We build assembly and inspection cells for electronics plants.
Each cell carries a fixture back and forth on a motor-driven linear slide, and we want one slide for the whole range.

1. We need 1,200 slides a year, at a middle price. The maker is a precision machining firm. Special tooling must earn its cost back at that number, and one fitter builds each slide with hand tools.
2. Travel is 600 mm with 75 kg on board, lying flat, at up to 600 mm/s. Continuous thrust is 341 N up to 500 mm/s.
3. The carriage must stand static moments of 485 N m in roll and 552 N m in pitch.
4. Stops repeat within 0.01 mm either way. Guides and drive last 8,000 km.
5. Use the 200 W servo that our cabinets already run: 0.64 N m rated, 1.9 N m peak, 3,000 rpm rated, 3,600 top. It has a 60 mm square flange, 50 mm spigot, four screw holes on a 70 mm circle, a 14 x 30 mm shaft and a 102 mm body.
6. The body is 135 mm wide, to match our beds. Sensors may stand out 15 mm on one side. Overall length is at most 960 mm, and the load face at most 90 mm above the bed.
7. One end may overhang the bed by up to 170 mm. The space there is free to 100 mm below the bed's surface.
8. Mass is at most 15 kg.
9. Our tool plates have two rows of M6 screws, 122 mm apart, at spans of 70 and 122 mm, with a 6 mm pin midway in each row.
10. Home and both ends of travel signal to 24 V NPN inputs. A full-speed, full-load run into either end with the drive dead must do no damage.
11. Greasing is done with the tooling left on. A replacement slide drops into place without realignment.
12. It works indoors, dry, at 10 to 35 °C with light dust, behind our guards.

# The design

**What the load does to the guides**

The moments size the guides, not the 75 kg. A single 15 mm rail would have to hold 485 N m of roll across its own width: 485 / 0.015 = 32 kN. Two rails 78 mm apart, with two blocks on each 72 mm apart, bring that down to 485 / (2 x 0.078) = 3.1 kN per block. Pitch is worse: 552 / (2 x 0.072) = 3.8 kN, plus 184 N of payload, makes 4.0 kN. Bought 15 mm rails with low blocks are rated at 7.8 kN.

Two rails also leave the middle free for the drive, so the thrust acts on the centre line.

**Getting 341 N out of 0.64 N m**

A toothed belt pulling the carriage is the cheap choice. A 20-tooth pulley of 5 mm pitch moves it 100 mm per turn, so the motor gives only 0.64 x 2π / 0.1 = 40 N. It would need a gearbox of more than 8:1, and the long belt's stretch would count in full against 0.01 mm.

A ball screw needs no gearbox, and the two ratings fix its lead. At 5 mm, 3,600 rpm gives only 300 mm/s. At 20 mm the thrust halves to 171 N. At 10 mm the speed is 600 mm/s and the thrust 0.64 x 2π / 0.01 x 85% = 342 N. I take a rolled 16 x 10 screw whose nut is preloaded by oversize balls, so that it has no axial play.

**Where a 102 mm motor can go**

In line, the base and front cap take 814.5 mm. The screw's end, a coupling and the motor add about 160 mm, which makes some 975 mm against 960. Beside the body, the motor breaks the 135 mm width. On top, it stands in the load's way. Underneath, it uses the free space past the bed.

So the motor lies forward under the base, 80 mm below the screw, and a short belt joins the two. Both pulleys have 24 teeth, and the belt is 2 x 80 + 120 = 280 mm long. Peak torque puts 1.92 / 0.0191 = 101 N into it. The belt runs 120 mm for 10 mm of travel, so its errors reach the carriage divided by twelve.

The motor is screwed to an 8 mm slide that moves 2 mm each way in a pocket of the motor plate. An M4 screw from below draws it down to about 100 N of belt pull, and four M5 clamp it from the belt's side. Only the screw's pulley has flanges, so a new belt slides on over the plain one.

**Holding the screw at both ends**

At the motor end, a preloaded pair of 7001 angular contact bearings takes thrust both ways. Its housing has to pass inside the carriage's 42 mm tunnel, so it is our own block, 40 mm wide.

With the front end free, the 13.4 mm core would whip at about 1,400 rpm. A 6000 bearing there leaves 665 mm as the longest free run, which would whip at about 5,700 rpm. The usual limit of 80% is 4,600 rpm, against 3,600. This bearing floats in its bore: over 25 K the aluminium base outgrows the steel screw by 11e-6 x 778 x 25 = 0.2 mm.

The nut sits in a bored bracket under the carriage. Across the slide the bracket can settle before it is tightened, and a tenon takes the thrust. In height nothing can settle. The bores of bracket, housing and front support are therefore held to 0.02 mm from their seats, and the seats in base and carriage to each other likewise.

**Running into the end with the drive dead**

The payload carries ½ x 75 x 0.6² = 13.5 J. Carriage and turning parts bring it to about 19.4 J. A urethane ring round the screw at each end takes this in line with the drive, in an estimated 5.5 to 7.6 mm at up to 7.7 kN. Metal meets at 8 mm.

At the rear, that force enters the base through four M6 and two dowels. At the front, the support leans on the wall of a groove milled across the base. The rear housing stands 0.5 mm clear of the end plate, which takes none of it.

**Three profiles, plates and one moulding**

Base, carriage and top cover have one section along their length, so they are 6063-T6 extrusions, sawn and then milled where they must be true. At 1,200 a year the dies should pay. The base's profile brings the side grooves for sensors, and its floor runs on 22 mm past the walls to carry the front support.

Bearing blocks, nut bracket and plates are milled from 6061-T6. So is the belt cover: a casting die for one small box would hardly pay at this number. The bearing cap and spacers are turned in C45. The front cap is a thin shell with a crowned face and round edges, which would be slow to mill, so it is the one moulding, in ABS.

**Signals and leads**

Three slotted optical sensors sit in the far groove: both limits and home. The home sensor is also glued to the base, since its screws alone would let it slide along the groove and take home with it. A bent steel flag on the carriage's ear passes through them. The front one's lead runs along the groove in three clips, and a common clip near the rear end holds all three leads. The motor's two leads leave sideways under the base. No cable moves.

**Building it and greasing it**

The housing's dowels, groove nuts, rails and blocks go on first. Screw, nut, bracket and both supports are built up on the bench and lowered in as one. The housing is bolted on its dowels. The carriage is screwed down at home, then run forward, where the nut lines up the front support before that is tightened. Plates, motor, belt, sensors and covers follow. Before the top cover goes on, a setting gauge pins the carriage 72 mm from the base's 6 H7 hole, toward the motor. That is 8 mm inside the stroke's rear end. The fitter slides the home sensor until it just switches, tightens its screws and runs epoxy along its edges.

With the front cap off, a grease gun reaches the nut's nipple in the carriage's front end through a notch in the support. For the blocks, the top cover draws out forward between the carriage's ears, under the tooling.

**Against the brief**

- Price and payback of tooling: not costed. Quotes for dies, mould and parts are needed before release.
- Building by one fitter with hand tools: to be tested, since dowels, seals and the front bearing are pressed on or in.
- Travel: met, 600 mm with 10 mm more at each end.
- Speed: met, 3,600 rpm x 10 mm = 600 mm/s. The nut must be ordered for 4,000 rpm; a plain stock nut won't do.
- Thrust: 341 N up to 3,000 rpm x 10 mm = 500 mm/s, if all losses stay within 15%; to be tested.
- Moments: 4.0 kN on the worst block against 7.8 kN. Rail screws, carriage and, with the carriage at home, the base's overhang past the bed are to be load-tested.
- Repeatability: to be tested. The belt lies outside the motor's encoder.
- Life: at rated thrust plus about 160 N of preload, the nut gives (10.8 / 0.50)³ x 10 km, about 100,000 km. Belt, bearings and guides under the real load offsets are to be tested.
- Motor: met, the given servo on its own 50 mm spigot and 70 mm screw circle.
- Width: met, 135 mm, with sensors 13.4 mm out on one side, of 15 allowed.
- Length: met, 866.5 mm of 960. Load face: met, 78 mm of 90.
- Overhang: met, about 154 mm of 170 with the bed ending just ahead of the motor. Depth: met, 87 mm of 100, down to the draw screw's head.
- Mass: about 13 kg by estimate; to be weighed.
- Tool plates: met, eight M6 in rows 122 mm apart, at spans of 70 and 122 mm, and a 6 H7 hole midway in each row.
- Signals: met, three NPN sensors. The limits trip 1 mm past the stroke; home switches 8 mm inside its rear end, so the controller adds that offset.
- Dead run into the end: to be tested. The softest ring leaves only 0.4 mm before metal meets, so its hardness must be held closer or the 8 mm lengthened. The payload also tips the carriage as it stops: the buyer must give the height of its centre of gravity, so that the blocks' load can be worked out. With the drive live, the limits trip 1 mm past the stroke, and 9 mm x 1,020 N takes about half the energy, so they alone stop a full load only from about 410 mm/s.
- Greasing with tooling on: met for the nut, through its front nipple. For the blocks it is open: the 802 mm cover needs clear room ahead, and the buyer has yet to say whether the cells have it.
- Replacement: partly met. A 6 H7 hole and a slot 500 mm apart locate the base, and the home sensor is glued where the carriage, gauged from that hole, makes it switch. Across the slide, the carriage's pin holes still need a tolerance from that hole. How closely home then agrees from slide to slide is to be tested; until that is known, home must be set again. A home sensor that fails has to be prised off, and the new one gauged afresh.
- Surroundings: for use behind guards only, and not shown yet; to be run at 10 and 35 °C in light dust. The side slots are open, and wipers and end seals alone keep dust out of nut and blocks. There is no holding brake, so the slide can't stand upright.

design.py (build123d, millimetres) builds the pieces and their assembly, and ends with product, the parts list, where each made piece names the folder of its shop programs. Its other words: bodies: what moves as one, the first standing still; joins: how the copies of a body hold; joints: a tree, each at 0 in the pose drawn; flexible: thin and springy; stops: copies that meet at the end of a range; couples: gears, screws, belts and cables; cables: drawn only; order: each copy with the way it comes from, and how far; show: about six seconds of the product at work; stands: false if it is held, hung or bolted down; mounted: what a wall, door or bench holds; in_place: wound, tied or threaded where it sits; carries: the load of its use; yearly: how many are made in a year; spec: the ratings, loads, sizes and flows of such a product; drives: what moves each axis; tools: tool points with their payload; unit: two parts of one bought reducer or screw; tolerances: datums, sizes and fits that matter, by piece. Part 1 of 2:

FILE: design.py
"""Single-axis ball screw slide, 135 wide, 600 stroke, with a 200 W servo motor folded under its base.

x runs along the travel toward the motor and counts from the rear end of the base; heights count from the base's underside.
Plates and bearing blocks are drawn lying down: x across the slide, y the height, z along the travel.
"""
import math

from build123d import *


# ---- Fasteners: pitch, tap drill, clearance hole, counterbore, cap head, key
PITCH = {3: 0.5, 4: 0.7, 5: 0.8, 6: 1.0}
CORE = {3: 2.5, 4: 3.3, 5: 4.2, 6: 5.0}
CLEAR = {3: 3.4, 4: 4.5, 5: 5.5, 6: 6.6}
SINK = {3: 6.0, 4: 7.5, 5: 9.0, 6: 11.0}
HEAD = {3: 5.5, 4: 7.0, 5: 8.5, 6: 10.0}
KEY = {3: 2.5, 4: 3.0, 5: 4.0, 6: 5.0}
DRILL_POINT = 140
RUN_OUT = 3  # pitches of drilled hole under a blind thread
LEAD_IN = 0.5
DOWEL, DOWEL_TIGHT, DOWEL_FREE = 4, 3.98, 4.02
DOWEL_L, DOWEL_IN, DOWEL_HOLE = 12, 6, 6.5

# ---- The axis
STROKE, OVERTRAVEL, LEAD = 600, 10, 10
HOME = -88  # middle of the carriage
SCREW_H = 37
CENTRE_ZONE, SEAT_BAND = 0.02, 0.02  # the nut can't settle in height: its bore and the bearings' are held to their seats, and the seats to each other
CENTRES = 80  # screw to motor
MOTOR_H = SCREW_H - CENTRES
TOP_H, EAR_H = 73, 78

# ---- Base
BASE_L, BASE_W = 786, 135
SIDE = BASE_W / 2
WALL_IN, WALL_H, BEVEL_H = 59.5, 47, 43.5
FOOT_IN, FOOT_OUT, FOOT_H = 34.5, 65.8, 5.3
RELIEF_H, TROUGH_H, LEDGE_H, SHOULDER_H = 1.5, 11.5, 11, 13
BAND_LOW, BAND_HIGH, BAND_DEEP = 11, 22.5, 0.8
GROOVE_H, GROOVE_MOUTH, GROOVE_LIP, GROOVE_W, GROOVE_DEEP = 28.5, 3.5, 1.8, 5.7, 5.5  # takes ISO 4032 M3 nuts
TONGUE_L, TONGUE_W, TONGUE_R = 22, 94, 6.5  # the floor runs on under the front cap
SEAT_H, SEAT_OUT, PAD_H, PAD_R = 10, 48.5, 11, 6.5  # milled seats of rails and bearing blocks
MOUNT_Y, MOUNT_X, MOUNT_PAIR = 53, (-68, -118, -318, -518, -718), -15  # the second pair holds on a bed that ends just ahead of the motor
MOUNT_FLOOR = 5.5  # an M6 head on a spring washer stays 1.4 under the blocks
MOUNT_DOWEL, MOUNT_DOWEL_X, MOUNT_SLOT_X, MOUNT_SLOT_PLAY = 6, -168, -668, 2  # a 6 H7 hole and slot locate the slide on its machine
PORT_HIGH, PORT_LOW = (63, 39), (61.5, 7.5)  # screws in the base's ends
PORT_M3_DEEP, PORT_M5_DEEP = 8.5, 13.5

# ---- Profile rails 15 x 12.5 with low blocks
RAIL_Y, RAIL_L, RAIL_END, RAIL_PITCH, RAIL_HOLES = 39, 770, 3, 60, 13
RAIL_W, RAIL_H, RAIL_WAIST, RAIL_SINK = 15, 12.5, 11, 5.3
RAIL_X = -RAIL_END - RAIL_L / 2
BLOCK_H, BLOCK_W, BLOCK_L, BLOCK_STEEL, BLOCK_GAP, BLOCK_HOLES, BLOCK_THREAD = 24, 34, 56.8, 39.8, 4.5, 26, 6
BLOCK_X = 36  # the blocks' nipples end flush with the carriage

# ---- Top cover
COVER_L, COVER_HALF, COVER_LIP_H, COVER_WALL = 802, 54.5, 60.7, 2.5
COVER_GAP = 0.5  # play at each sawn end
CROWN_HALF, CROWN_STEP, CROWN_GROOVE, EAVE_IN, EAVE_OUT = 32.5, 0.5, 0.9, 35.5, (51.5, 68.8)
COVER_SEAT_H, COVER_RETURN = 69, 47  # the lips turn in to stiffen the span
COVER_SCREW_END, COVER_SCREW_Y, COVER_SINK_D, COVER_SINK, COVER_THREAD = 7.5, 25, 8, 2.8, 10.5

# ---- Ball screw 16 x 10, flanged nut to DIN 69051
SCREW_D, THREAD_L, BALL, BALL_CIRCLE = 16, 760, 3.175, 16.6
SCREW_ROOM = 18  # the hole wherever the screw passes a wall
JOURNAL, JOURNAL_L, LOCK_THREAD_L, DRIVE_D, DRIVE_L = 12, 37, 10, 10, 28
HOLD_AF, HOLD_DEEP = 5, 6  # a hexagon socket holds the screw while its locknut is tightened
TAIL_D, TAIL_SEAT, TAIL_L, CLIP_GROOVE, CLIP_SLOT = 10, 10.01, 11, 9.6, 1.1  # the seat is m5
NUT_D, NUT_L, NUT_FLANGE, NUT_FLANGE_T, NUT_FLATS, NUT_PCD, NUT_SINK = 28, 57, 48, 10, 40, 38, 5.5
NUT_FACE = -NUT_FLANGE_T / 2  # from the middle of the carriage
BRACKET_W, BRACKET_L, BRACKET_LOW, BRACKET_BORE, BRACKET_SEAT = 40, 51, 18, 28.02, 47.5  # the H7 bore pilots the nut's g6 body
BRACKET_Y, BRACKET_SCREWS, BRACKET_THREAD, NUT_THREAD = 15.5, (22, 40), 10, 13
TENON_W, TENON_L, TENON_H, TENON_FIT, TENON_FLOAT, TENON_EDGE = 8, 26, 2, 0.04, 1, 0.3  # it takes the thrust, and lets the bracket settle across the slide
TENON_X = -sum(BRACKET_SCREWS) / 2

# ---- Grease way: from a DIN 71412 nipple in the carriage's front end, by a duct in its profile, to the M6 port in the nut's upper flat
GREASE_H, GREASE_DUCT, GREASE_D, GREASE_THREAD = 63.5, CORE[6], 3, 8
NIPPLE_THREAD, NIPPLE_AF, NIPPLE_HEX, NIPPLE_HEAD, NIPPLE_L = 5.5, 7, 3, 6.5, 10.5
O_RING, O_CORD, O_GLAND, FLAT_GAP = 6, 2, 1.6, 0.3  # the ring is squeezed by a fifth between the flat and its recess in the carriage
FLAT_H = SCREW_H + NUT_FLATS / 2

# ---- Carriage
CARRIAGE_L, EAR_OUT, EAR_IN, EAR_LOW = 140, 67, 56, 50
DECK_LOW, DECK_H, SKIRT = 46, 55.5, 58
HUMP_HALF, HUMP_H, RIDGE_HALF, RIDGE_H, TUNNEL_HALF, TUNNEL_H = 31, 67, 7, 69, 21, FLAT_H + FLAT_GAP
BLOCK_PAD_H, BLOCK_PAD_L, LIP_H, LIP_PLAY = SEAT_H + BLOCK_H, 40, 3, 0.3
BLOCK_SCREW_H, BRACKET_SCREW_H, TENON_SLOT_DEEP = 49, 61.5, 2.3
FLANGE_ROOM, FLANGE_ROOM_H = (16, 52), 51
LOAD_Y, LOAD_X, LOAD_THREAD, LOAD_DOWEL, LOAD_DOWEL_DEEP = 61, (35, 61), 15, 6, 15  # load face: 8 x M6, 2 x 6 H7
FLAG_PITCH, FLAG_SCREW_H = 50, 60.5

# ---- Bumpers: a urethane ring round the screw on each bearing block, which meets the nut's flange or its bracket
# Unbraked, 75 kg at 600 mm/s brings 19.4 J with the turning parts: the ring gives 5.5 to 7.6 mm (22 to 30%) at 6 to 7.7 kN, and metal meets at 8 mm.
BUMPER_D, BUMPER_BORE, BUMPER_L, BUMPER_SEAT_D, BUMPER_SEAT = 34, 20, 25, 34.1, 3
REAR_STOP_X = HOME + OVERTRAVEL + NUT_FACE + NUT_FLANGE_T
FRONT_STOP_X = HOME - STROKE - OVERTRAVEL + NUT_FACE - BRACKET_L

# ---- Fixed end: two 7001 bearings between two spacers and two shaft seals, in a housing
BEARING_W, FIXED_OD, FLOAT_OD = 8, 28, 26
HOUSING_X = -0.5  # it stands clear of the end plate
HOUSING_W, HOUSING_L, HOUSING_TOP, HOUSING_SEAT = 40, HOUSING_X - REAR_STOP_X - BUMPER_L + BUMPER_SEAT, 56, 17.5
HOUSING_SCREWS, HOUSING_SINK, HOUSING_DOWELS = [(x, y) for x in (-27.5, -40.5) for y in (-13.5, 13.5)], 9, [(-7.5, 0), (-41.5, 0)]
RETAINER_D, RETAINER_T, RETAINER_SPIGOT, RETAINER_GAP, RETAINER_PCD, RETAINER_THREAD = 46, 5, 27.9, 0.5, 38, 8.5  # the gap lets the spigot clamp a pair that is 0.25 narrow
SPACER_D, SPACER_BORE, SPACER_L, SPACER_EDGE = 16, 12.03, 6, 0.3
SEAL_D, SEAL_W, SEAL_SEAT = 22, 3, 3.5
LOCKNUT_AF, LOCKNUT_L, LOCKNUT_NOSE, LOCKNUT_PITCH = 19, 8, 1.5, 1
LOCKNUT_SET = (LOCKNUT_L + LOCKNUT_NOSE) / 2
BEARING_X = HOUSING_X - HOUSING_SEAT
SHOULDER_X = BEARING_X - SPACER_L
SPACER_X = BEARING_X + 2 * BEARING_W
LOCKNUT_X = SPACER_X + SPACER_L
RETAINER_X = HOUSING_X + RETAINER_GAP
RETAINER_SPIGOT_L = RETAINER_X - SPACER_X

# ---- Floating end: a 6000 bearing in the front support, which stands in a groove across the base and leans on its front wall
SUPPORT_X = FRONT_STOP_X - BUMPER_L + BUMPER_SEAT
SUPPORT_W, SUPPORT_L, SUPPORT_FOOT, SUPPORT_STEP_H, SUPPORT_BORE, SUPPORT_SEAT, SUPPORT_PLAY = 68, 24, 93, 31, 26.02, 18, 1.5
SUPPORT_SCREWS = [(x, y) for x in (-5.5, -18.5) for y in (-40, 40)]
GUN_W, GUN_LOW = 18, 55.5  # with the front cap off, a grease gun reaches the carriage's nipple through this notch

# ---- End plate, motor plate, belt cover
PLATE_T, PLATE_BORE = 12, 47
END_SINK_M3, END_SINK_M5 = 3.3, 5.5
BOX_W, BOX_H, BOX_L, BOX_WALL, BOX_R = 72, 152, 40, 4, 6.5
BOX_LOW = TOP_H - BOX_H
BOX_SCREW_Y, BOX_BOSS_IN, BOX_BOSS_W, BOX_SINK_HIGH, BOX_SINK_LOW = 28, 23, 11, 12, 6
LUG_W, LUG_H = 24, 4
POCKET_W, POCKET_H, POCKET_DEEP, POCKET_R = 63, 65, 10, 4.5
LAP_PLAY, LAP_HIGH, LAP_T = 0.3, 26, 6  # the motor plate laps on the end plate and pilots the belt cover
LAP_SCREW_Y, LAP_SCREW_LOW, LAP_SCREW_HIGH, LAP_DOWEL_Y, LAP_DOWEL_L = 27, 6.5, 20, 15, 24
LAP_SLOT_W, LAP_SLOT_PLAY, LAP_SEAM = 4.1, 1, 0.2  # the far dowel stands in slots; the plates' edges stay apart
LAP_W, LAP_LOW = BOX_W - 2 * (BOX_WALL + LAP_PLAY), BOX_LOW + BOX_WALL + LAP_PLAY

# ---- Motor slide: it carries the motor in the plate's pocket; a screw through the lug draws it down, four clamp it from the belt's side
TENSION = 2  # it slides so far each way
SLIDE_T, SLIDE_PLAY, SLIDE_EDGE, SLIDE_BORE, SLIDE_SCREW = 8, 0.2, 0.3, 50.02, (26, 14)
TAB_HALF, TAB_H, TAB_ROOM = 4.5, 4.5, 1.5  # the draw screw's thread lies in a tab under the slide
PULLEY_SLOT = 39  # the motor's pulley passes through the plate
DRAW_X, DRAW_H = POCKET_DEEP - SLIDE_T / 2, BOX_LOW - LUG_H
FLOOR = 4 - DRAW_H  # the base's underside above the lowest point, the draw screw's head

# ---- Servo motor, 60 frame: spigot 50, four M5 on a 70 circle, shaft 14 x 30
MOTOR_W, MOTOR_L, MOTOR_FLANGE, MOTOR_STATOR = 60, 102, 8.5, 87
MOTOR_SPIGOT, MOTOR_SPIGOT_L, MOTOR_PCD, MOTOR_SHAFT, MOTOR_SHAFT_L = 50, 3, 70, 14, 30
MOTOR_COLLAR, MOTOR_COLLAR_L = 17, 4  # the shoulder that the pulley stops on
POWER_AT, POWER_OUT, ENCODER_AT, ENCODER_OUT, ENCODER_END = 46, 40, 87, 34, 65
MOTOR_X = POCKET_DEEP - SLIDE_T

# ---- Belt stage: HTD 5M, 24 teeth on both shafts
BELT_PITCH, BELT_W, BELT_BACK, BELT_LAND, TEETH = 5, 15, 1.17, 0.57, 24
BELT_TOOTH = [(0.58, 1.94), (1.07, 1.61), (1.44, 0.97), (1.8, 0)]
PULLEY_OD, PULLEY_FLANGE, PULLEY_FLANGE_T, PULLEY_FACE, PULLEY_HUB, PULLEY_HUB_L = 37.05, 42, 1.5, 17, 27, 8  # only the screw's pulley has flanges
PULLEY_EDGE = 0.3
PULLEY_X, MOTOR_PULLEY_X = SHOULDER_X + JOURNAL_L, MOTOR_X + MOTOR_COLLAR_L
SET_SCREW_X = PULLEY_X + PULLEY_HUB_L / 2
BELT_X = PULLEY_X + PULLEY_HUB_L + PULLEY_FLANGE_T + PULLEY_FACE / 2
SCREW_KEY, MOTOR_KEY = (3, 16, 1.8, 1.4), (5, 20, 3, 2.3)  # DIN 6885: width, length, depth in shaft, depth in hub
SCREW_KEY_AT, MOTOR_KEY_AT = 1, 4  # from the shafts' shoulders
SCREW_TURN, MOTOR_TURN = 52.5, 262.5  # where the keys point

# ---- Front cap
CAP_L, CAP_CROWN_R, CAP_EDGE_R, CAP_CORNER_R, CAP_WALL = 28.5, 500, 9.5, 11, 2.5
CAP_DRAFT = 1
CAP_LOW, CAP_SHOULDER, CAP_HIP_H = 1.5, (52.3, 68.6), 44.5
CAP_STEP = COVER_L + 2 * COVER_GAP - PLATE_T - BASE_L  # room for the top cover's end
CAP_RECESS = 6.1
CAP_BOSS, CAP_SEAT, CAP_HOLE, CAP_ROOT_R = 9, 2.5, 3.6, 0.7
CAP_RIB_Y, CAP_RIB_LOW, CAP_RIB_T, CAP_RIB_GAP = (11, 33), 15, 1.2, 0.5  # under a push the ribs land on the front support
CAP_NOTCH_L, CAP_NOTCH_W = 10, 7
PANEL_W, PANEL_H, PANEL_R, PANEL_DEEP = 40, 10, 4, 0.6

# ---- Slotted optical sensors in the far groove, and their flag
SENSOR_X = (HOME + 10, HOME - 17, HOME - STROKE - 10)  # rear limit, home, front limit
SENSOR_T, SENSOR_W, SENSOR_LOW, SENSOR_TOP, SENSOR_SLOT, SENSOR_SLOT_DEEP = 6.4, 13.4, -5.5, 16.7, 5, 9
SENSOR_FOOT, SENSOR_HOLES, PLUG_L, PLUG_T, PIN_L = 3, 19, 15, 5.8, 6
PLUG_KEY_T, PLUG_KEY_W, PLUG_KEY_L = 1.4, 8, 8  # a plug that is turned round butts on this tongue before it reaches the pins
LEAD_D, LEAD_OUT_H, LEAD_LOW_H, LEAD_END = 4, 10.5, 5.3, -20  # the leads stay above the mounting face
CLIP_X, CLIP_T, CLIP_REACH = (-620, -400, -180), 1.4, 10
LOOM_X, LOOM_D, LOOM_REACH = -35, 8.7, 13  # one clip relieves all three leads
FLAG_T, FLAG_R, FLAG_L, FLAG_W, FLAG_CORNER, BLADE_W, BLADE_LOW = 2, 3, 62, 13, 2, 18, 38  # the blade cuts a limit's beam from 1 to 19 past the stroke
BLADE_Y = SIDE + SENSOR_W / 2
JOG_H, JOG_ANGLE, JOG = 51.5, 45, BLADE_Y - FLAG_T / 2 - EAR_OUT  # the blade is set out into the sensors' slots
JOG_LOW = JOG_H - JOG / math.tan(math.radians(JOG_ANGLE))

UP = (Align.CENTER, Align.CENTER, Align.MIN)
DOWN = (Align.CENTER, Align.CENTER, Align.MAX)
FLIP, OUTWARD, RADIAL = Rot(180, 0, 0), Rot(-90, 0, 0), Rot(0, 90, 0)


def both(*spots):
    """Each spot, and its mirror image across the first coordinate."""
    return [(side * a, b) for a, b in spots for side in (-1, 1)]


def rows(xs, y):
    return [(x, side * y) for side in (-1, 1) for x in xs]


def square(pcd, centre=0):
    """Four spots at 45 degrees on a pitch circle about (0, centre)."""
    half = pcd / 2 * math.cos(math.radians(45))
    return both((half, centre - half), (half, centre + half))


def whole(half):
    """A symmetric outline from its right half; a corner is (across, height) or (across, height, radius)."""
    return [*half, *[(-p[0], *p[1:]) for p in reversed(half)]]


def base_section(stock=0.0):
    """The base's profile; with stock, as it leaves the die."""
    low, high, lip, deep = GROOVE_H - GROOVE_W / 2, GROOVE_H + GROOVE_W / 2, SIDE - GROOVE_LIP, SIDE - GROOVE_DEEP
    mouth_low, mouth_high, shoulder = GROOVE_H - GROOVE_MOUTH / 2, GROOVE_H + GROOVE_MOUTH / 2, RAIL_Y - RAIL_W / 2
    seat = [(shoulder + stock, LEDGE_H), (shoulder + stock, SHOULDER_H)] if stock else [(SEAT_OUT, LEDGE_H), (SEAT_OUT, SEAT_H), (shoulder, SEAT_H), (shoulder, SHOULDER_H)]
    return whole([
        (FOOT_IN - RELIEF_H, RELIEF_H), (FOOT_IN + stock, -stock), (FOOT_OUT - stock * (SIDE - FOOT_OUT) / FOOT_H, -stock), (SIDE, FOOT_H),
        (SIDE, BAND_LOW), (SIDE - BAND_DEEP, BAND_LOW), (SIDE - BAND_DEEP, BAND_HIGH), (SIDE, BAND_HIGH),
        (SIDE, mouth_low, 0.4), (lip, mouth_low), (lip, low), (deep, low, 1.2), (deep, high, 1.2), (lip, high), (lip, mouth_high), (SIDE, mouth_high, 0.4),
        (SIDE, BEVEL_H), (SIDE - 2.5, WALL_H), (WALL_IN, WALL_H, 0.5), (WALL_IN, LEDGE_H, 0.8),
        *seat, (28, SHOULDER_H), (26.5, TROUGH_H)])


def carriage_section(stock=0.0):
    """The carriage's profile; with stock, as it leaves the die."""
    top, edge, lip = EAR_H + stock, LEAD_IN + stock, RAIL_Y + BLOCK_W / 2 - stock
    return whole([
        (TUNNEL_HALF, TUNNEL_H - stock), (TUNNEL_HALF, BLOCK_PAD_H - stock), (lip, BLOCK_PAD_H - stock), (lip, BLOCK_PAD_H - LIP_H), (SKIRT, BLOCK_PAD_H - LIP_H, 0.5),
        (SKIRT, EAR_LOW, 0.5), (EAR_OUT, EAR_LOW, 0.5), (EAR_OUT, top - edge), (EAR_OUT - edge, top), (EAR_IN + edge, top), (EAR_IN, top - edge),
        (EAR_IN, DECK_H), (40, DECK_H, 3), (HUMP_HALF, HUMP_H, 1), (RIDGE_HALF + RIDGE_H - HUMP_H, HUMP_H), (RIDGE_HALF, RIDGE_H, 1)])


def box_pocket(*bosses):
    """The belt cover's hollow, with a pair of screw bosses at each of these heights."""
    side = BOX_W / 2 - BOX_WALL
    return whole([
        (side, BOX_LOW + BOX_WALL, BOX_R),
        *[corner for h in bosses for corner in ((side, h - BOX_BOSS_W / 2, BOX_R), (BOX_BOSS_IN, h - BOX_BOSS_W / 2, 2), (BOX_BOSS_IN, h + BOX_BOSS_W / 2, 2), (side, h + BOX_BOSS_W / 2, BOX_R))],
        (side, TOP_H - BOX_WALL, BOX_R)])


def tabbed(width, height, tab):
    """A rounded rectangle about the motor's axis, with a sloping tab under it that ends so far to each side."""
    low = MOTOR_H - height / 2
    return whole([(tab, low - TAB_H, POCKET_R), (tab + TAB_H, low, POCKET_R), (width / 2, low, POCKET_R), (width / 2, low + height, POCKET_R)])


COVER_SECTION = whole([
    (18.5, TOP_H - COVER_WALL), (20, COVER_SEAT_H), (30, COVER_SEAT_H), (31, 70), (35, 70), (50.2, 66.6, 1), (52.2, 64.6, 1),
    (52.2, COVER_LIP_H + COVER_WALL, 0.5), (COVER_RETURN, COVER_LIP_H + COVER_WALL, 0.5), (COVER_RETURN, COVER_LIP_H, 0.5),
    (COVER_HALF, COVER_LIP_H, 0.5), (COVER_HALF, 64.8, 2), EAVE_OUT, (EAVE_IN, TOP_H - CROWN_STEP),
    (EAVE_IN - 0.3, TOP_H - CROWN_GROOVE), (CROWN_HALF + 0.3, TOP_H - CROWN_GROOVE), (CROWN_HALF, TOP_H)])
END_PLATE_OUTLINE = whole([(66.3, RELIEF_H), (SIDE, FOOT_H), (SIDE, BEVEL_H), (55, 60.3), (43.5, 60.3, 3.2), (43.5, 66.8), (35, COVER_SEAT_H)])
LAP_OUTLINE = whole([(LAP_W / 2, LAP_LOW, BOX_R), (LAP_W / 2, LAP_HIGH, 3), (14, LAP_HIGH, 2), (8, 20, 8)])
BOX_POCKET, BOX_MOUTH = box_pocket(MOTOR_H, SCREW_H), box_pocket(SCREW_H)
POCKET_OUTLINE = tabbed(POCKET_W, POCKET_H, TAB_HALF + TAB_ROOM)
SLIDE_OUTLINE = tabbed(POCKET_W - 2 * SLIDE_PLAY, POCKET_H - 2 * (TENSION + SLIDE_PLAY), TAB_HALF)
TAB_LOW = SLIDE_OUTLINE[0][1]
SUPPORT_OUTLINE = whole([(SUPPORT_FOOT / 2, SEAT_H), (SUPPORT_FOOT / 2, SUPPORT_STEP_H), (SUPPORT_W / 2, SUPPORT_STEP_H), (SUPPORT_W / 2, COVER_SEAT_H), (GUN_W / 2, COVER_SEAT_H), (GUN_W / 2, GUN_LOW)])

# ---- Hole patterns
RAIL_SPOTS = rows([RAIL_X + (k - RAIL_HOLES // 2) * RAIL_PITCH for k in range(RAIL_HOLES)], RAIL_Y)
MOUNT_SPOTS, MOUNT_TAPS = rows(MOUNT_X, MOUNT_Y), rows([x + MOUNT_PAIR for x in MOUNT_X], MOUNT_Y)
HOUSING_SPOTS, FLOOR_DOWELS = ([(HOUSING_X + x, y) for x, y in spots] for spots in (HOUSING_SCREWS, HOUSING_DOWELS))
SUPPORT_SPOTS = [(SUPPORT_X + x, y) for x, y in SUPPORT_SCREWS]
FLOOR_PAD = (HOUSING_X - HOUSING_L - 4, 10, HOUSING_W + 2)  # from, to, width
BLOCK_SPOTS = [(x + dx, y + dy) for x, y in rows((-BLOCK_X, BLOCK_X), RAIL_Y) for dx, dy in rows((-BLOCK_HOLES / 2, BLOCK_HOLES / 2), BLOCK_HOLES / 2)]
PAD_GAPS = [(-CARRIAGE_L / 2, -BLOCK_X - BLOCK_PAD_L / 2), (BLOCK_PAD_L / 2 - BLOCK_X, BLOCK_X - BLOCK_PAD_L / 2), (BLOCK_X + BLOCK_PAD_L / 2, CARRIAGE_L / 2)]
BRACKET_SPOTS = rows([-x for x in BRACKET_SCREWS], BRACKET_Y)
LOAD_SPOTS = rows([-LOAD_X[1], -LOAD_X[0], *LOAD_X], LOAD_Y)
LAP_LOW_SPOTS, LAP_HIGH_SPOTS, LAP_DOWELS = both((LAP_SCREW_Y, LAP_SCREW_LOW)), both((LAP_SCREW_Y, LAP_SCREW_HIGH)), both((LAP_DOWEL_Y, LAP_SCREW_LOW))
BOX_HIGH_SPOTS, BOX_LOW_SPOTS = both((BOX_SCREW_Y, SCREW_H)), both((BOX_SCREW_Y, MOTOR_H))
SLIDE_SPOTS = both(*[(SLIDE_SCREW[0], MOTOR_H + side * SLIDE_SCREW[1]) for side in (-1, 1)])
COVER_X = PLATE_T - COVER_GAP
COVER_SCREW_X = (COVER_X - COVER_SCREW_END, COVER_X - COVER_L + COVER_SCREW_END)
CAP_SPOTS = both(PORT_HIGH, PORT_LOW)


def profile(corners):
    """A sketch through corners, rounded where they give a radius."""
    with BuildSketch() as sketch:
        Polygon(*[p[:2] for p in corners], align=None)
        for radius in sorted({p[2] for p in corners if len(p) > 2}):
            fillet([v for v in sketch.vertices() if any(p[2:] == (radius,) and math.dist((v.X, v.Y), p[:2]) < 1e-4 for p in corners)], radius)
    return sketch.sketch


def turned(*corners):
    """A solid of revolution about z through (radius, z) corners."""
    with BuildPart() as solid:
        with BuildSketch(Plane.XZ):
            Polygon(*corners, align=None)
        revolve(axis=Axis.Z)
    return solid.part


def point(d):
    """The length of a drill's point."""
    return d / 2 / math.tan(math.radians(DRILL_POINT / 2))


def drill_depth(m, deep):
    return deep + RUN_OUT * PITCH[m]


def tapped(m, deep):
    """A blind thread at each location, over its tap drill."""
    end = drill_depth(m, deep)
    add(turned((0, 0), (m / 2, 0), (m / 2, -deep), (CORE[m] / 2, -deep), (CORE[m] / 2, -end), (0, -end - point(CORE[m]))), mode=Mode.SUBTRACT)


def reamed(d, deep, blind=True, run_out=1.0):
    """A dowel hole with a lead-in at each location."""
    pilot = round(d) - 0.2
    floor = [(pilot / 2, -deep), (pilot / 2, -deep - run_out), (0, -deep - run_out - point(pilot))] if blind else [(0, -deep)]
    add(turned((0, 0), (d / 2 + 0.3, 0), (d / 2, -0.3), (d / 2, -deep), *floor), mode=Mode.SUBTRACT)


def drilled(d, deep):
    Cylinder(d / 2, deep, align=DOWN, mode=Mode.SUBTRACT)


def sunk(m, sink, deep):
    """A counterbored hole for a cap screw at each location."""
    drilled(CLEAR[m], deep)
    drilled(SINK[m], sink)


def bored(d, deep, edge=LEAD_IN):
    """A seat with a lead-in at each location."""
    add(turned((0, 0), (d / 2 + edge, 0), (d / 2, -edge), (d / 2, -deep), (0, -deep)), mode=Mode.SUBTRACT)


def on(plane, spots):
    return Locations(*[plane * Pos(a, b) for a, b in spots])


def level(h):
    """The face of a lying block that looks up at height h; spots on it are (station, across)."""
    return Plane((0, h, 0), (0, 0, 1), (0, 1, 0))


def sole(h):
    """The face of a lying block that looks down at height h; spots on it are (station, across)."""
    return Plane((0, h, 0), (0, 0, 1), (0, -1, 0))


def under(h):
    return Plane((0, 0, h), (1, 0, 0), (0, 0, -1))


# ======== Made pieces


def make_base():
    with BuildPart() as base:
        with BuildSketch(Plane.YZ):
            add(profile(base_section()))
        extrude(amount=-BASE_L - TONGUE_L)
        with BuildSketch():  # the walls end where the front cap begins
            with Locations(*rows([-BASE_L - TONGUE_L], TONGUE_W / 2 + TONGUE_L)):
                RectangleRounded(2 * TONGUE_L, 2 * TONGUE_L, TONGUE_R)
        extrude(amount=WALL_H, mode=Mode.SUBTRACT)
        with BuildSketch(Plane.XY.offset(PAD_H)):  # seat of the bearing housing
            start, end, width = FLOOR_PAD
            with Locations(((start + end) / 2, 0)):
                RectangleRounded(end - start, width, PAD_R)
        extrude(amount=SHOULDER_H - PAD_H, mode=Mode.SUBTRACT)
        with Locations((SUPPORT_X - SUPPORT_L, 0, SEAT_H)):  # the front support's groove, level with the rail seats
            Box(SUPPORT_L + SUPPORT_PLAY, 2 * RAIL_Y, SHOULDER_H - SEAT_H, align=(Align.MIN, Align.CENTER, Align.MIN), mode=Mode.SUBTRACT)
        with on(Plane.XY.offset(SEAT_H), RAIL_SPOTS):
            drilled(4, SEAT_H)
        with on(Plane.XY.offset(LEDGE_H), MOUNT_SPOTS):  # bolted down from above
            sunk(6, LEDGE_H - MOUNT_FLOOR, LEDGE_H)
        with on(Plane.XY.offset(LEDGE_H), MOUNT_TAPS):  # or from below
            drilled(6, LEDGE_H)
        with on(under(RELIEF_H), [(MOUNT_DOWEL_X, 0)]):
            reamed(MOUNT_DOWEL, TROUGH_H - RELIEF_H, blind=False)
        with BuildSketch():
            with Locations((MOUNT_SLOT_X, 0)):
                SlotCenterToCenter(MOUNT_SLOT_PLAY, MOUNT_DOWEL)
        extrude(amount=TROUGH_H, mode=Mode.SUBTRACT)
        with on(Plane.XY.offset(PAD_H), HOUSING_SPOTS + SUPPORT_SPOTS):
            drilled(6, PAD_H)
        with on(Plane.XY.offset(PAD_H), FLOOR_DOWELS):
            reamed(DOWEL_TIGHT, PAD_H, blind=False)
        with on(Plane.YZ, both(PORT_HIGH)):
            tapped(3, PORT_M3_DEEP)
        with on(Plane.YZ, both(PORT_LOW) + LAP_LOW_SPOTS):
            tapped(5, PORT_M5_DEEP)
        with on(Plane.YZ, LAP_DOWELS):
            reamed(DOWEL_TIGHT, DOWEL_HOLE + 0.8, run_out=0.2)
        with on(Plane((-BASE_L, 0, 0), (0, -1, 0), (-1, 0, 0)), CAP_SPOTS):
            tapped(3, PORT_M3_DEEP)
    return base.part


def make_top_cover():
    with BuildPart() as cover:
        with BuildSketch(Plane.YZ):
            add(profile(COVER_SECTION))
        extrude(amount=-COVER_L)
        with on(Plane.XY.offset(TOP_H), rows([x - COVER_X for x in COVER_SCREW_X], COVER_SCREW_Y)):
            drilled(CLEAR[4], TOP_H - COVER_SEAT_H)
            drilled(COVER_SINK_D, COVER_SINK)
    return cover.part


def make_carriage():
    with BuildPart() as carriage:
        with BuildSketch(Plane.YZ):
            add(profile(carriage_section()))
            with Locations((0, GREASE_H)):
                Circle(GREASE_DUCT / 2, mode=Mode.SUBTRACT)
        extrude(amount=CARRIAGE_L / 2, both=True)
        with Locations((0, RAIL_Y + BLOCK_W / 2, BLOCK_PAD_H)):  # only the near blocks lie against their lip
            Box(CARRIAGE_L, 2 * LIP_PLAY, LIP_H, align=DOWN, mode=Mode.SUBTRACT)
        with BuildSketch(Plane.XY.offset(DECK_LOW)):  # one pad is left for each block
            for start, end in PAD_GAPS:
                with Locations(((start + end) / 2, 0)):
                    Rectangle(end - start, BASE_W)
        extrude(amount=-DECK_LOW, mode=Mode.SUBTRACT)
        with BuildSketch(Plane.XY.offset(FLANGE_ROOM_H)):  # room for the nut's flange
            RectangleRounded(*FLANGE_ROOM, PAD_R)
        extrude(amount=DECK_LOW - FLANGE_ROOM_H, mode=Mode.SUBTRACT)
        with on(Plane.XY.offset(HUMP_H), BLOCK_SPOTS):
            sunk(4, HUMP_H - BLOCK_SCREW_H, HUMP_H - BLOCK_PAD_H)
        with on(Plane.XY.offset(HUMP_H), [(NUT_FACE + x, y) for x, y in BRACKET_SPOTS]):
            sunk(5, HUMP_H - BRACKET_SCREW_H, HUMP_H - TUNNEL_H)
        with BuildSketch(Plane.XY.offset(TUNNEL_H)):  # slot for the bracket's tenon
            with Locations((NUT_FACE + TENON_X, 0)):
                SlotOverall(TENON_L + 2 * TENON_FLOAT, TENON_W, rotation=90)
        extrude(amount=TENON_SLOT_DEEP, mode=Mode.SUBTRACT)
        with on(under(TUNNEL_H), [(0, 0)]):  # the O-ring's recess over the nut's port, and the way up from it
            drilled(O_RING + 2 * O_CORD, O_GLAND - FLAT_GAP)
            drilled(GREASE_D, GREASE_H - TUNNEL_H)
        with Locations(*[Plane((side * CARRIAGE_L / 2, 0, GREASE_H), z_dir=(side, 0, 0)) for side in (-1, 1)]):  # the duct's threads for nipple and plug
            drilled(6, GREASE_THREAD)
        with on(Plane.XY.offset(EAR_H), LOAD_SPOTS):
            tapped(6, LOAD_THREAD)
        with on(Plane.XY.offset(EAR_H), rows([0], LOAD_Y)):
            reamed(LOAD_DOWEL, LOAD_DOWEL_DEEP)
        with on(Plane.XZ.offset(EAR_OUT), both((FLAG_PITCH / 2, FLAG_SCREW_H))):
            drilled(5, EAR_OUT - EAR_IN)
        with on(Plane.XZ.offset(-EAR_IN), both((FLAG_PITCH / 2, FLAG_SCREW_H))):
            drilled(5, EAR_OUT - EAR_IN)
    return carriage.part


def make_nut_bracket():
    with BuildPart() as bracket:
        with BuildSketch():
            with Locations((0, (BRACKET_LOW + TUNNEL_H) / 2)):
                Rectangle(BRACKET_W, TUNNEL_H - BRACKET_LOW)
        extrude(amount=-BRACKET_L)
        with BuildSketch(level(TUNNEL_H)):
            with Locations((TENON_X, 0)):
                SlotOverall(TENON_L, TENON_W - TENON_FIT, rotation=90)
        extrude(amount=TENON_H)
        chamfer(bracket.faces().sort_by(Axis.Y)[-1].edges(), TENON_EDGE)
        with Locations((0, SCREW_H)):  # the closed end meets the front bumper
            bored(BRACKET_BORE, BRACKET_SEAT)
            drilled(SCREW_ROOM, BRACKET_L)
        with Locations(*square(NUT_PCD, SCREW_H)):
            tapped(5, NUT_THREAD)
        with on(level(TUNNEL_H), BRACKET_SPOTS):
            tapped(5, BRACKET_THREAD)
    return bracket.part


def make_bearing_housing():
    with BuildPart() as housing:
        with BuildSketch():
            with Locations((0, (PAD_H + HOUSING_TOP) / 2)):
                Rectangle(HOUSING_W, HOUSING_TOP - PAD_H)
        extrude(amount=-HOUSING_L)
        with Locations((0, SCREW_H)):
            drilled(SCREW_ROOM, HOUSING_L)
            bored(FIXED_OD, HOUSING_SEAT)
        with Locations((0, SCREW_H, -HOUSING_SEAT)):
            bored(SEAL_D, SEAL_SEAT)
        with Locations(Pos(0, SCREW_H, -HOUSING_L) * FLIP):
            bored(BUMPER_SEAT_D, BUMPER_SEAT)
        with Locations(*square(RETAINER_PCD, SCREW_H)):
            tapped(4, RETAINER_THREAD)
        with on(level(HOUSING_TOP), HOUSING_SCREWS):
            sunk(6, HOUSING_SINK, HOUSING_TOP - PAD_H)
        with on(sole(PAD_H), HOUSING_DOWELS):
            reamed(DOWEL_FREE, DOWEL_HOLE)
    return housing.part


def make_front_support():
    with BuildPart() as support:
        with BuildSketch():
            add(profile(SUPPORT_OUTLINE))
        extrude(amount=-SUPPORT_L)
        with Locations((0, SCREW_H)):
            drilled(SCREW_ROOM, SUPPORT_L)
            bored(BUMPER_SEAT_D, BUMPER_SEAT)
        with Locations(Pos(0, SCREW_H, -SUPPORT_L) * FLIP):
            bored(SUPPORT_BORE, SUPPORT_SEAT)
        with on(level(COVER_SEAT_H), rows([COVER_SCREW_X[1] - SUPPORT_X], COVER_SCREW_Y)):
            tapped(4, COVER_THREAD)
        with on(level(SUPPORT_STEP_H), SUPPORT_SCREWS):
            drilled(CLEAR[6], SUPPORT_STEP_H - SEAT_H)
    return support.part


def make_end_plate():
    rear = Plane.XY.offset(PLATE_T)
    with BuildPart() as plate:
        with BuildSketch():
            add(profile(END_PLATE_OUTLINE))
        extrude(amount=PLATE_T)
        with on(rear, [(0, SCREW_H)]):
            bored(PLATE_BORE, PLATE_T)
        with on(rear, both(PORT_HIGH)):
            sunk(3, END_SINK_M3, PLATE_T)
        with on(rear, both(PORT_LOW)):
            sunk(5, END_SINK_M5, PLATE_T)
        with on(rear, LAP_LOW_SPOTS):
            drilled(CLEAR[5], PLATE_T)
        with on(rear, LAP_HIGH_SPOTS):
            drilled(5, PLATE_T)
        with on(rear, BOX_HIGH_SPOTS):
            drilled(4, PLATE_T)
        with Locations(Pos(*LAP_DOWELS[0], 0) * FLIP):
            reamed(DOWEL_FREE, PLATE_T, blind=False)
        with BuildSketch():
            with Locations(LAP_DOWELS[1]):
                SlotCenterToCenter(LAP_SLOT_PLAY, LAP_SLOT_W)
        extrude(amount=PLATE_T, mode=Mode.SUBTRACT)
        with on(level(COVER_SEAT_H), rows([COVER_SCREW_X[0]], COVER_SCREW_Y)):
            tapped(4, COVER_THREAD)
    return plate.part


def make_motor_plate():
    with BuildPart() as plate:
        with BuildSketch():
            add(profile(whole([(LUG_W / 2, BOX_LOW - LUG_H), (LUG_W / 2, BOX_LOW), (BOX_W / 2, BOX_LOW), (BOX_W / 2, RELIEF_H - LAP_SEAM)])))
        extrude(amount=PLATE_T)
        with BuildSketch(Plane.XY.offset(PLATE_T)):
            add(profile(LAP_OUTLINE))
        extrude(amount=LAP_T)
        chamfer(plate.faces().sort_by(Axis.Z)[-1].edges(), LEAD_IN)
        with BuildSketch():
            add(profile(POCKET_OUTLINE))
        extrude(amount=POCKET_DEEP, mode=Mode.SUBTRACT)
        chamfer(plate.faces().sort_by(Axis.Z)[0].inner_wires()[0].edges(), SLIDE_EDGE)
        with BuildSketch():  # the pulley and the slide's screws move in these slots as the belt is tightened
            with Locations((0, MOTOR_H)):
                SlotCenterToCenter(2 * TENSION, PULLEY_SLOT, rotation=90)
            with Locations(*SLIDE_SPOTS):
                SlotCenterToCenter(2 * TENSION, CLEAR[5], rotation=90)
        extrude(amount=PLATE_T + LAP_T, mode=Mode.SUBTRACT)
        with on(sole(DRAW_H), [(DRAW_X, 0)]):
            drilled(CLEAR[4], 2 * LUG_H)
        with on(Plane.XY.offset(PLATE_T + LAP_T), BOX_LOW_SPOTS):
            drilled(4, PLATE_T + LAP_T - POCKET_DEEP)
        with on(Plane.XY.offset(PLATE_T + LAP_T), LAP_LOW_SPOTS + LAP_HIGH_SPOTS):
            drilled(CLEAR[5], LAP_T)
        with Locations(Pos(*LAP_DOWELS[0], PLATE_T) * FLIP):
            reamed(DOWEL_FREE, LAP_T, blind=False)
        with BuildSketch(Plane.XY.offset(PLATE_T)):
            with Locations(LAP_DOWELS[1]):
                SlotCenterToCenter(LAP_SLOT_PLAY, LAP_SLOT_W)
        extrude(amount=LAP_T, mode=Mode.SUBTRACT)
    return plate.part


def make_motor_slide():
    """The motor seats on z = 0."""
    with BuildPart() as slide:
        with BuildSketch():
            add(profile(SLIDE_OUTLINE))
        extrude(amount=SLIDE_T)
        chamfer(slide.faces().sort_by(Axis.Z)[-1].edges(), SLIDE_EDGE)
        with Locations(Pos(0, MOTOR_H) * FLIP):
            bored(SLIDE_BORE, SLIDE_T)
        with on(Plane.XY.offset(SLIDE_T), square(MOTOR_PCD, MOTOR_H) + SLIDE_SPOTS):
            drilled(5, SLIDE_T)
        with on(sole(TAB_LOW), [(SLIDE_T / 2, 0)]):
            drilled(4, MOTOR_H - TAB_LOW)
    return slide.part


def make_belt_cover():
    with BuildPart() as cover:
        with BuildSketch():
            with Locations((0, BOX_LOW + BOX_H / 2)):
                Rectangle(BOX_W, BOX_H)
        extrude(amount=BOX_L)
        with BuildSketch():
            add(profile(BOX_POCKET))
        extrude(amount=BOX_L - BOX_WALL, mode=Mode.SUBTRACT)
        with BuildSketch():  # the lower bosses make room for the lap
            add(profile(BOX_MOUTH))
        extrude(amount=LAP_T + LAP_SEAM, mode=Mode.SUBTRACT)
        chamfer(cover.faces().sort_by(Axis.Z)[0].inner_wires()[0].edges(), LEAD_IN)
        for spots, sink in ((BOX_HIGH_SPOTS, BOX_SINK_HIGH), (BOX_LOW_SPOTS, BOX_SINK_LOW)):
            with on(Plane.XY.offset(BOX_L), spots):
                sunk(4, sink, BOX_L)
    return cover.part


def make_bearing_cap():
    with BuildPart() as cap:
        Cylinder(RETAINER_D / 2, RETAINER_T, align=UP)
        Cylinder(RETAINER_SPIGOT / 2, RETAINER_SPIGOT_L, align=DOWN)
        chamfer([cap.edges().filter_by(GeomType.CIRCLE).sort_by(Axis.Z)[k] for k in (0, -1)], LEAD_IN)
        Hole(SCREW_ROOM / 2)
        with Locations(Pos(0, 0, -RETAINER_SPIGOT_L) * FLIP):
            bored(SEAL_D, SEAL_SEAT)
        with Locations(*square(RETAINER_PCD)):
            Hole(CLEAR[4] / 2)
    return cap.part


def make_spacer():
    """The chamfered end, on z = 0, goes through a seal and meets a bearing."""
    with BuildPart() as spacer:
        Cylinder(SPACER_D / 2, SPACER_L, align=UP)
        Hole(SPACER_BORE / 2)
        chamfer(spacer.edges().filter_by(GeomType.CIRCLE).group_by(Axis.Z)[0], SPACER_EDGE)
    return spacer.part


def cap_form(inset=0.0):
    """The front cap's smooth form, so far inside its skin: a drafted outline, a crowned face and a round edge between them."""
    flare = (SIDE - FOOT_OUT) / FOOT_H
    corners = [(SIDE - 30 * flare, FOOT_H - 30), (SIDE, FOOT_H), (SIDE, CAP_HIP_H), CAP_SHOULDER, (EAVE_IN, TOP_H - CROWN_STEP)]
    with BuildPart() as form:
        with BuildSketch(Plane.YZ):
            add(profile(whole([(*corner, CAP_CORNER_R) for corner in corners])))
            if inset:
                offset(amount=-inset)
        extrude(amount=-CAP_L - 2, taper=CAP_DRAFT)
        with Locations((CAP_CROWN_R - CAP_L, 0, 0)):
            Cylinder(CAP_CROWN_R - inset, 3 * TOP_H, mode=Mode.INTERSECT)
        fillet(form.faces().sort_by(Axis.X)[0].edges(), CAP_EDGE_R - inset)
        split(bisect_by=Plane((0, 0, CAP_LOW + inset), (0, 1, 0), (math.tan(math.radians(CAP_DRAFT)), 0, 1)))
    return form.part


def cap_skin():
    """All that the cavity forms: the form with its crown strip, band, panel and screw recesses."""
    rise = math.tan(math.radians(CAP_DRAFT))
    with BuildPart() as strip:  # the top cover's raised middle runs on over the cap
        with BuildSketch(Plane.XZ):
            add(profile([(0, TOP_H), (1.4 - CAP_L, TOP_H - rise * CAP_L, CAP_EDGE_R - 1), (1.4 - CAP_L, COVER_LIP_H - 1), (0, COVER_LIP_H - 1)]))
        extrude(amount=CROWN_HALF, both=True)
    with BuildPart() as band:
        with BuildSketch(Plane.XZ):
            Polygon((0, BAND_LOW), (0, BAND_HIGH), (-2 * CAP_L, BAND_HIGH + rise * CAP_L), (-2 * CAP_L, BAND_LOW - rise * CAP_L), align=None)
        extrude(amount=BASE_W, both=True)
        add(cap_form(BAND_DEEP), mode=Mode.SUBTRACT)
    with BuildPart() as panel:  # the sunk panel at the lower edge
        with BuildSketch(Plane.YZ.offset(-CAP_L - 1)):
            RectangleRounded(PANEL_W, 2 * PANEL_H, PANEL_R)
        extrude(amount=4)
        with Locations((CAP_CROWN_R - CAP_L, 0, 0)):
            Cylinder(CAP_CROWN_R - PANEL_DEEP, TOP_H, mode=Mode.SUBTRACT)
    with BuildPart() as skin:
        add(cap_form())
        add(strip.part)
        add([band.part, panel.part], mode=Mode.SUBTRACT)
        with BuildSketch(Plane.YZ.offset(-CAP_SEAT)):
            with Locations(*CAP_SPOTS):
                Circle(CAP_RECESS / 2)
        extrude(amount=-CAP_L, taper=-CAP_DRAFT / 2, mode=Mode.SUBTRACT)
    return skin.part


def cap_step():
    """The room in which the top cover's end lies."""
    with BuildPart() as step:
        with BuildSketch(Plane.YZ):
            with Locations((0, COVER_LIP_H - 0.5)):
                Rectangle(BASE_W, EAR_H - COVER_LIP_H, align=(Align.CENTER, Align.MIN))
        extrude(amount=-CAP_STEP, taper=2 * CAP_DRAFT)
    return step.part


def cap_room():
    """All that the core forms: the hollow round the bosses and ribs, the step for the top cover, the windows and the screw holes."""
    with BuildPart() as bosses:
        with BuildSketch(Plane.YZ):
            with Locations(*both((PORT_HIGH[0] + CAP_BOSS, PORT_HIGH[1]))):
                SlotCenterToCenter(2 * CAP_BOSS, CAP_BOSS)
            with Locations(*both((PORT_LOW[0] + CAP_BOSS, PORT_LOW[1] - CAP_BOSS))):
                RectangleRounded(3 * CAP_BOSS, 3 * CAP_BOSS, CAP_BOSS / 2)
            with Locations(*both((SIDE, GROOVE_H - CAP_NOTCH_W / 2 - 0.9))):  # a rib under each notch
                Rectangle(2 * GROOVE_DEEP + 1, 1.4)
        extrude(amount=-CAP_L, taper=-CAP_DRAFT / 2)
    with BuildPart() as ribs:
        with BuildSketch(Plane.YZ.offset(BASE_L + SUPPORT_X - SUPPORT_L - CAP_RIB_GAP)):
            with Locations(*both(*[(y, CAP_RIB_LOW) for y in CAP_RIB_Y])):
                Rectangle(CAP_RIB_T, TOP_H, align=(Align.CENTER, Align.MIN))
        extrude(amount=-CAP_L, taper=-CAP_DRAFT / 2)
    with BuildPart() as room:
        add(cap_form(CAP_WALL))
        add(bosses.part, mode=Mode.SUBTRACT)
        fillet([edge for edge in room.edges(Select.NEW) if edge.center().X < -0.1], CAP_ROOT_R)
        add(ribs.part, mode=Mode.SUBTRACT)
        add(cap_step())
        with BuildSketch(Plane.XZ):  # notches at the ends of the grooves
            Polygon(*[(x, GROOVE_H + side * (CAP_NOTCH_W / 2 + x / 50)) for x, side in ((0, -1), (0, 1), (-CAP_NOTCH_L, 1), (-CAP_NOTCH_L, -1))], align=None)
        extrude(amount=BASE_W, both=True)
        with BuildSketch():  # the base's tongue closes the underside
            Polygon(*rows([0], TONGUE_W / 2 + TONGUE_R + 1), (-TONGUE_R - 1, TONGUE_W / 2 + 0.8), (-CAP_L, TONGUE_W / 2 + 0.4), (-CAP_L, -TONGUE_W / 2 - 0.4), (-TONGUE_R - 1, -TONGUE_W / 2 - 0.8), align=None)
        window = extrude(amount=CAP_LOW + CAP_WALL + 1, mode=Mode.PRIVATE)
        add(window & Cylinder(CAP_CROWN_R - CAP_WALL, TOP_H, mode=Mode.PRIVATE).moved(Location((CAP_CROWN_R - CAP_L, 0, 0))))
        with on(Plane.YZ, CAP_SPOTS):
            Cylinder(CAP_HOLE / 2, CAP_SEAT + 1, align=DOWN)
    return room.part


def make_front_cap():
    skin, room = cap_skin(), cap_room()
    with BuildPart() as cap:
        add(skin)
        add(room, mode=Mode.SUBTRACT)
    return cap.part


def make_flag():
    """Its back lies on y = 0."""
    bend, mitre = FLAG_R + FLAG_T, FLAG_T * math.tan(math.radians(JOG_ANGLE / 2))
    with BuildPart() as flag:
        with BuildSketch(Plane.YZ):
            add(profile([(0, FLAG_SCREW_H), (0, JOG_H, bend), (JOG, JOG_LOW, FLAG_R), (JOG, BLADE_LOW), (JOG + FLAG_T, BLADE_LOW),
                         (JOG + FLAG_T, JOG_LOW + mitre, bend), (FLAG_T, JOG_H + mitre, FLAG_R), (FLAG_T, FLAG_SCREW_H)]))
        extrude(amount=BLADE_W / 2, both=True)
        with BuildSketch(Plane.XZ):
            with Locations((0, FLAG_SCREW_H)):
                RectangleRounded(FLAG_L, FLAG_W, FLAG_CORNER)
            with Locations(*both((FLAG_PITCH / 2, FLAG_SCREW_H))):
                Circle(CLEAR[5] / 2, mode=Mode.SUBTRACT)
        extrude(amount=-FLAG_T)
    return flag.part


# ======== Bought units


def rail_section(play=0.0):
    w, n, h = RAIL_W / 2 + play, RAIL_WAIST / 2 + play, RAIL_H
    return profile(whole([(w, -play), (w, 0.45 * h), (n, 0.58 * h), (n, 0.68 * h), (w, 0.8 * h), (w, 0.95 * h + play), (w - 0.05 * h, h + play)]))


def make_rail():
    with BuildPart() as rail:
        with BuildSketch(Plane.YZ):
            add(rail_section())
        extrude(amount=RAIL_L / 2, both=True)
        with Locations((0, 0, RAIL_H)):
            with GridLocations(RAIL_PITCH, 1, RAIL_HOLES, 1):
                sunk(4, RAIL_SINK, RAIL_H)
    return rail.part

def make_guide_block():
    with BuildPart() as block:
        with Locations((0, 0, BLOCK_GAP)):
            Box(BLOCK_STEEL, BLOCK_W, BLOCK_H - BLOCK_GAP, align=UP)
            chamfer(block.edges().filter_by(Axis.X).group_by(Axis.Z)[-1], LEAD_IN)
            Box(BLOCK_L - 3, BLOCK_W - 1, BLOCK_H - BLOCK_GAP - 1, align=UP)  # end caps
            Box(BLOCK_L, BLOCK_W - 2, BLOCK_H - BLOCK_GAP - 2, align=UP)  # end seals
        with on(Plane.YZ.offset(BLOCK_L / 2), [(0, 18)]):  # grease nipple
            add(turned((0, 0), (2.5, 0), (2.5, 2), (1.4, 2.5), (2, 4), (1, 5.5), (0, 5.5)))
        with BuildSketch(Plane.YZ):
            add(rail_section(0.15))
        extrude(amount=BLOCK_L / 2, both=True, mode=Mode.SUBTRACT)
        with Locations((0, 0, BLOCK_H)):
            with GridLocations(BLOCK_HOLES, BLOCK_HOLES, 2, 2):
                drilled(4, BLOCK_THREAD)
    return block.part


def keyway(d, key, start):
    """The seat of a parallel key on the +x side of a shaft along z."""
    width, length, deep, _ = key
    with BuildPart() as seat:
        with BuildSketch(Plane.YZ.offset(d / 2 - deep)):
            with Locations((0, start + length / 2)):
                SlotOverall(length, width, rotation=90)
        extrude(amount=width)
    return seat.part


def make_ball_screw():
    """The shoulder for the fixed end lies on z = 0, the drive end above."""
    lock, tail = JOURNAL_L - LOCK_THREAD_L, -THREAD_L - BEARING_W
    with BuildPart() as track:  # one turn
        with BuildLine() as path:
            Helix(LEAD, LEAD, BALL_CIRCLE / 2)
        with BuildSketch(Plane.XZ):
            with Locations((BALL_CIRCLE / 2, 0)):
                Circle(BALL / 2)
        sweep(path=path.line, is_frenet=True)
    with BuildPart() as screw:
        with BuildSketch(Plane.XZ):
            Polygon((0, JOURNAL_L + DRIVE_L), (DRIVE_D / 2 - LEAD_IN, JOURNAL_L + DRIVE_L), (DRIVE_D / 2, JOURNAL_L + DRIVE_L - LEAD_IN), (DRIVE_D / 2, JOURNAL_L),
                    (JOURNAL / 2 - 0.3, JOURNAL_L), (JOURNAL / 2, JOURNAL_L - 0.3), (JOURNAL / 2, lock), (JOURNAL / 2 - 0.7, lock), (JOURNAL / 2 - 0.7, lock - 1.5), (JOURNAL / 2, lock - 2.2),
                    (JOURNAL / 2, 0), (SCREW_D / 2 - LEAD_IN, 0), (SCREW_D / 2, -LEAD_IN), (SCREW_D / 2, 0.8 - THREAD_L), (SCREW_D / 2 - 0.8, -THREAD_L),
                    (TAIL_SEAT / 2, -THREAD_L), (TAIL_SEAT / 2, tail), (CLIP_GROOVE / 2, tail), (CLIP_GROOVE / 2, tail - CLIP_SLOT), (TAIL_D / 2, tail - CLIP_SLOT),
                    (TAIL_D / 2, LEAD_IN - THREAD_L - TAIL_L), (TAIL_D / 2 - LEAD_IN, -THREAD_L - TAIL_L), (0, -THREAD_L - TAIL_L), align=None)
        revolve(axis=Axis.Z)
        with Locations(*[(0, 0, -BALL - k * LEAD) for k in range(1, THREAD_L // LEAD + 2)]):  # it runs out at the front, where the nut goes on
            add(track.part, mode=Mode.SUBTRACT)
        add(keyway(DRIVE_D, SCREW_KEY, JOURNAL_L + SCREW_KEY_AT), mode=Mode.SUBTRACT)
        with BuildSketch(Plane.XY.offset(JOURNAL_L + DRIVE_L)):
            RegularPolygon(HOLD_AF / 2, 6, major_radius=False)
        extrude(amount=-HOLD_DEEP, mode=Mode.SUBTRACT)
    return screw.part


def make_ball_nut():
    """The flange seats on z = 0, the body lies below."""
    with BuildPart() as nut:
        with BuildSketch():
            Circle(NUT_FLANGE / 2)
            Rectangle(NUT_FLANGE, NUT_FLATS, mode=Mode.INTERSECT)
        extrude(amount=NUT_FLANGE_T)
        with on(Plane.XY.offset(NUT_FLANGE_T), square(NUT_PCD) + both((NUT_PCD / 2, 0))):  # sunk heads leave the face to the rear bumper
            sunk(5, NUT_SINK, NUT_FLANGE_T)
        Cylinder(NUT_D / 2, NUT_L - NUT_FLANGE_T, align=DOWN)
        chamfer(nut.edges().filter_by(GeomType.CIRCLE).sort_by(Axis.Z)[0], 0.8)
        Hole(SCREW_D / 2)
        with Locations((0, 0, NUT_FLANGE_T), (0, 0, NUT_FLANGE_T - NUT_L)):  # the wipers sit back from the ends
            Cylinder(SCREW_D / 2 + 3, 2, mode=Mode.SUBTRACT)
        with on(level(NUT_FLATS / 2), [(NUT_FLANGE_T / 2, 0)]):  # grease port, open to the balls
            drilled(6, NIPPLE_THREAD)
            drilled(GREASE_D, NUT_FLATS / 2)
    return nut.part


def make_grease_nipple():
    """The hexagon seats on z = 0; a sprung ball closes the head."""
    bead, neck = NIPPLE_HEAD / 2, 2.45
    with BuildPart() as nipple:
        Cylinder(3, NIPPLE_THREAD, align=DOWN)
        chamfer(nipple.edges().group_by(Axis.Z)[0], 0.6)
        with BuildSketch():
            RegularPolygon(NIPPLE_AF / 2, 6, major_radius=False, rotation=30)
        extrude(amount=NIPPLE_HEX)
        with Locations((0, 0, NIPPLE_HEX)):
            add(turned((0, 0), (3, 0), (neck, 1.4), (neck, 2.8), (bead, 3.8), (bead, 4.9), (1.6, NIPPLE_L - NIPPLE_HEX), (0, NIPPLE_L - NIPPLE_HEX)))
            drilled(2.5, NIPPLE_HEX + NIPPLE_THREAD)
        with Locations((0, 0, NIPPLE_L)):
            drilled(2, 0.5)
        with Locations((0, 0, NIPPLE_L - 0.9)):
            Sphere(0.9)
    return nipple.part


def make_o_ring():
    with BuildPart() as ring:
        Torus((O_RING + O_CORD) / 2, O_CORD / 2)
    return ring.part


def make_bearing_seal():
    """Its back lies on z = 0; the lip is drawn as it sits on the spacer."""
    lip, rim = SPACER_D / 2, SEAL_D / 2
    with BuildPart() as seal:
        add(turned((lip + 0.7, 0), (rim - 0.3, 0), (rim, 0.3), (rim, SEAL_W), (rim - 0.9, SEAL_W), (rim - 0.9, 1), (lip + 1.2, 1), (lip + 0.6, SEAL_W - 0.4), (lip, SEAL_W - 0.7), (lip, SEAL_W - 1)))
    return seal.part


def make_locknut():
    with BuildPart() as nut:
        with BuildSketch(Plane.XY.offset(LOCKNUT_NOSE)):
            RegularPolygon(LOCKNUT_AF / 2, 6, major_radius=False)
        extrude(amount=LOCKNUT_L - LOCKNUT_NOSE)
        Cone(LOCKNUT_AF / 2 + LOCKNUT_L * math.sqrt(3) - 0.25, LOCKNUT_AF / 2 - 0.25, LOCKNUT_L, align=UP, mode=Mode.INTERSECT)
        Cylinder(SPACER_D / 2, LOCKNUT_NOSE, align=UP)
        Hole(JOURNAL / 2)  # M12 x 1
        with on(level(LOCKNUT_AF / 2), [(LOCKNUT_SET, 0)]):
            drilled(3, LOCKNUT_AF / 2)
    return nut.part


def make_inner_ring(bore):
    with BuildPart() as ring:
        Cylinder(bore / 2 + 2.55, BEARING_W, align=UP)
        Hole(bore / 2)
    return ring.part


def make_outer_ring(bore, outside):
    with BuildPart() as ring:
        Cylinder(outside / 2, BEARING_W, align=UP)
        chamfer(ring.edges().filter_by(GeomType.CIRCLE), 0.3)
        Hole(bore / 2 + 2.7)
        with Locations((0, 0, 0), (0, 0, BEARING_W)):
            Cylinder(outside / 2 - 2, 0.6, mode=Mode.SUBTRACT)
    return ring.part


def make_circlip():
    inner, lug, across = CLIP_GROOVE / 2, 3.3, 2.7
    with BuildPart() as ring:
        with BuildSketch():
            with Locations((0, 0.36)):
                Circle(inner + 1.44)
            with Locations(*both((across, -0.6 * inner))):
                Rectangle(3, inner + lug, align=(Align.CENTER, Align.MAX))
            Circle(inner + lug, mode=Mode.INTERSECT)
            Circle(inner, mode=Mode.SUBTRACT)
            Rectangle(2.4, 2 * inner, align=(Align.CENTER, Align.MAX), mode=Mode.SUBTRACT)
            with Locations(*both((across, -6))):
                Circle(0.75, mode=Mode.SUBTRACT)
        extrude(amount=1)
    return ring.part
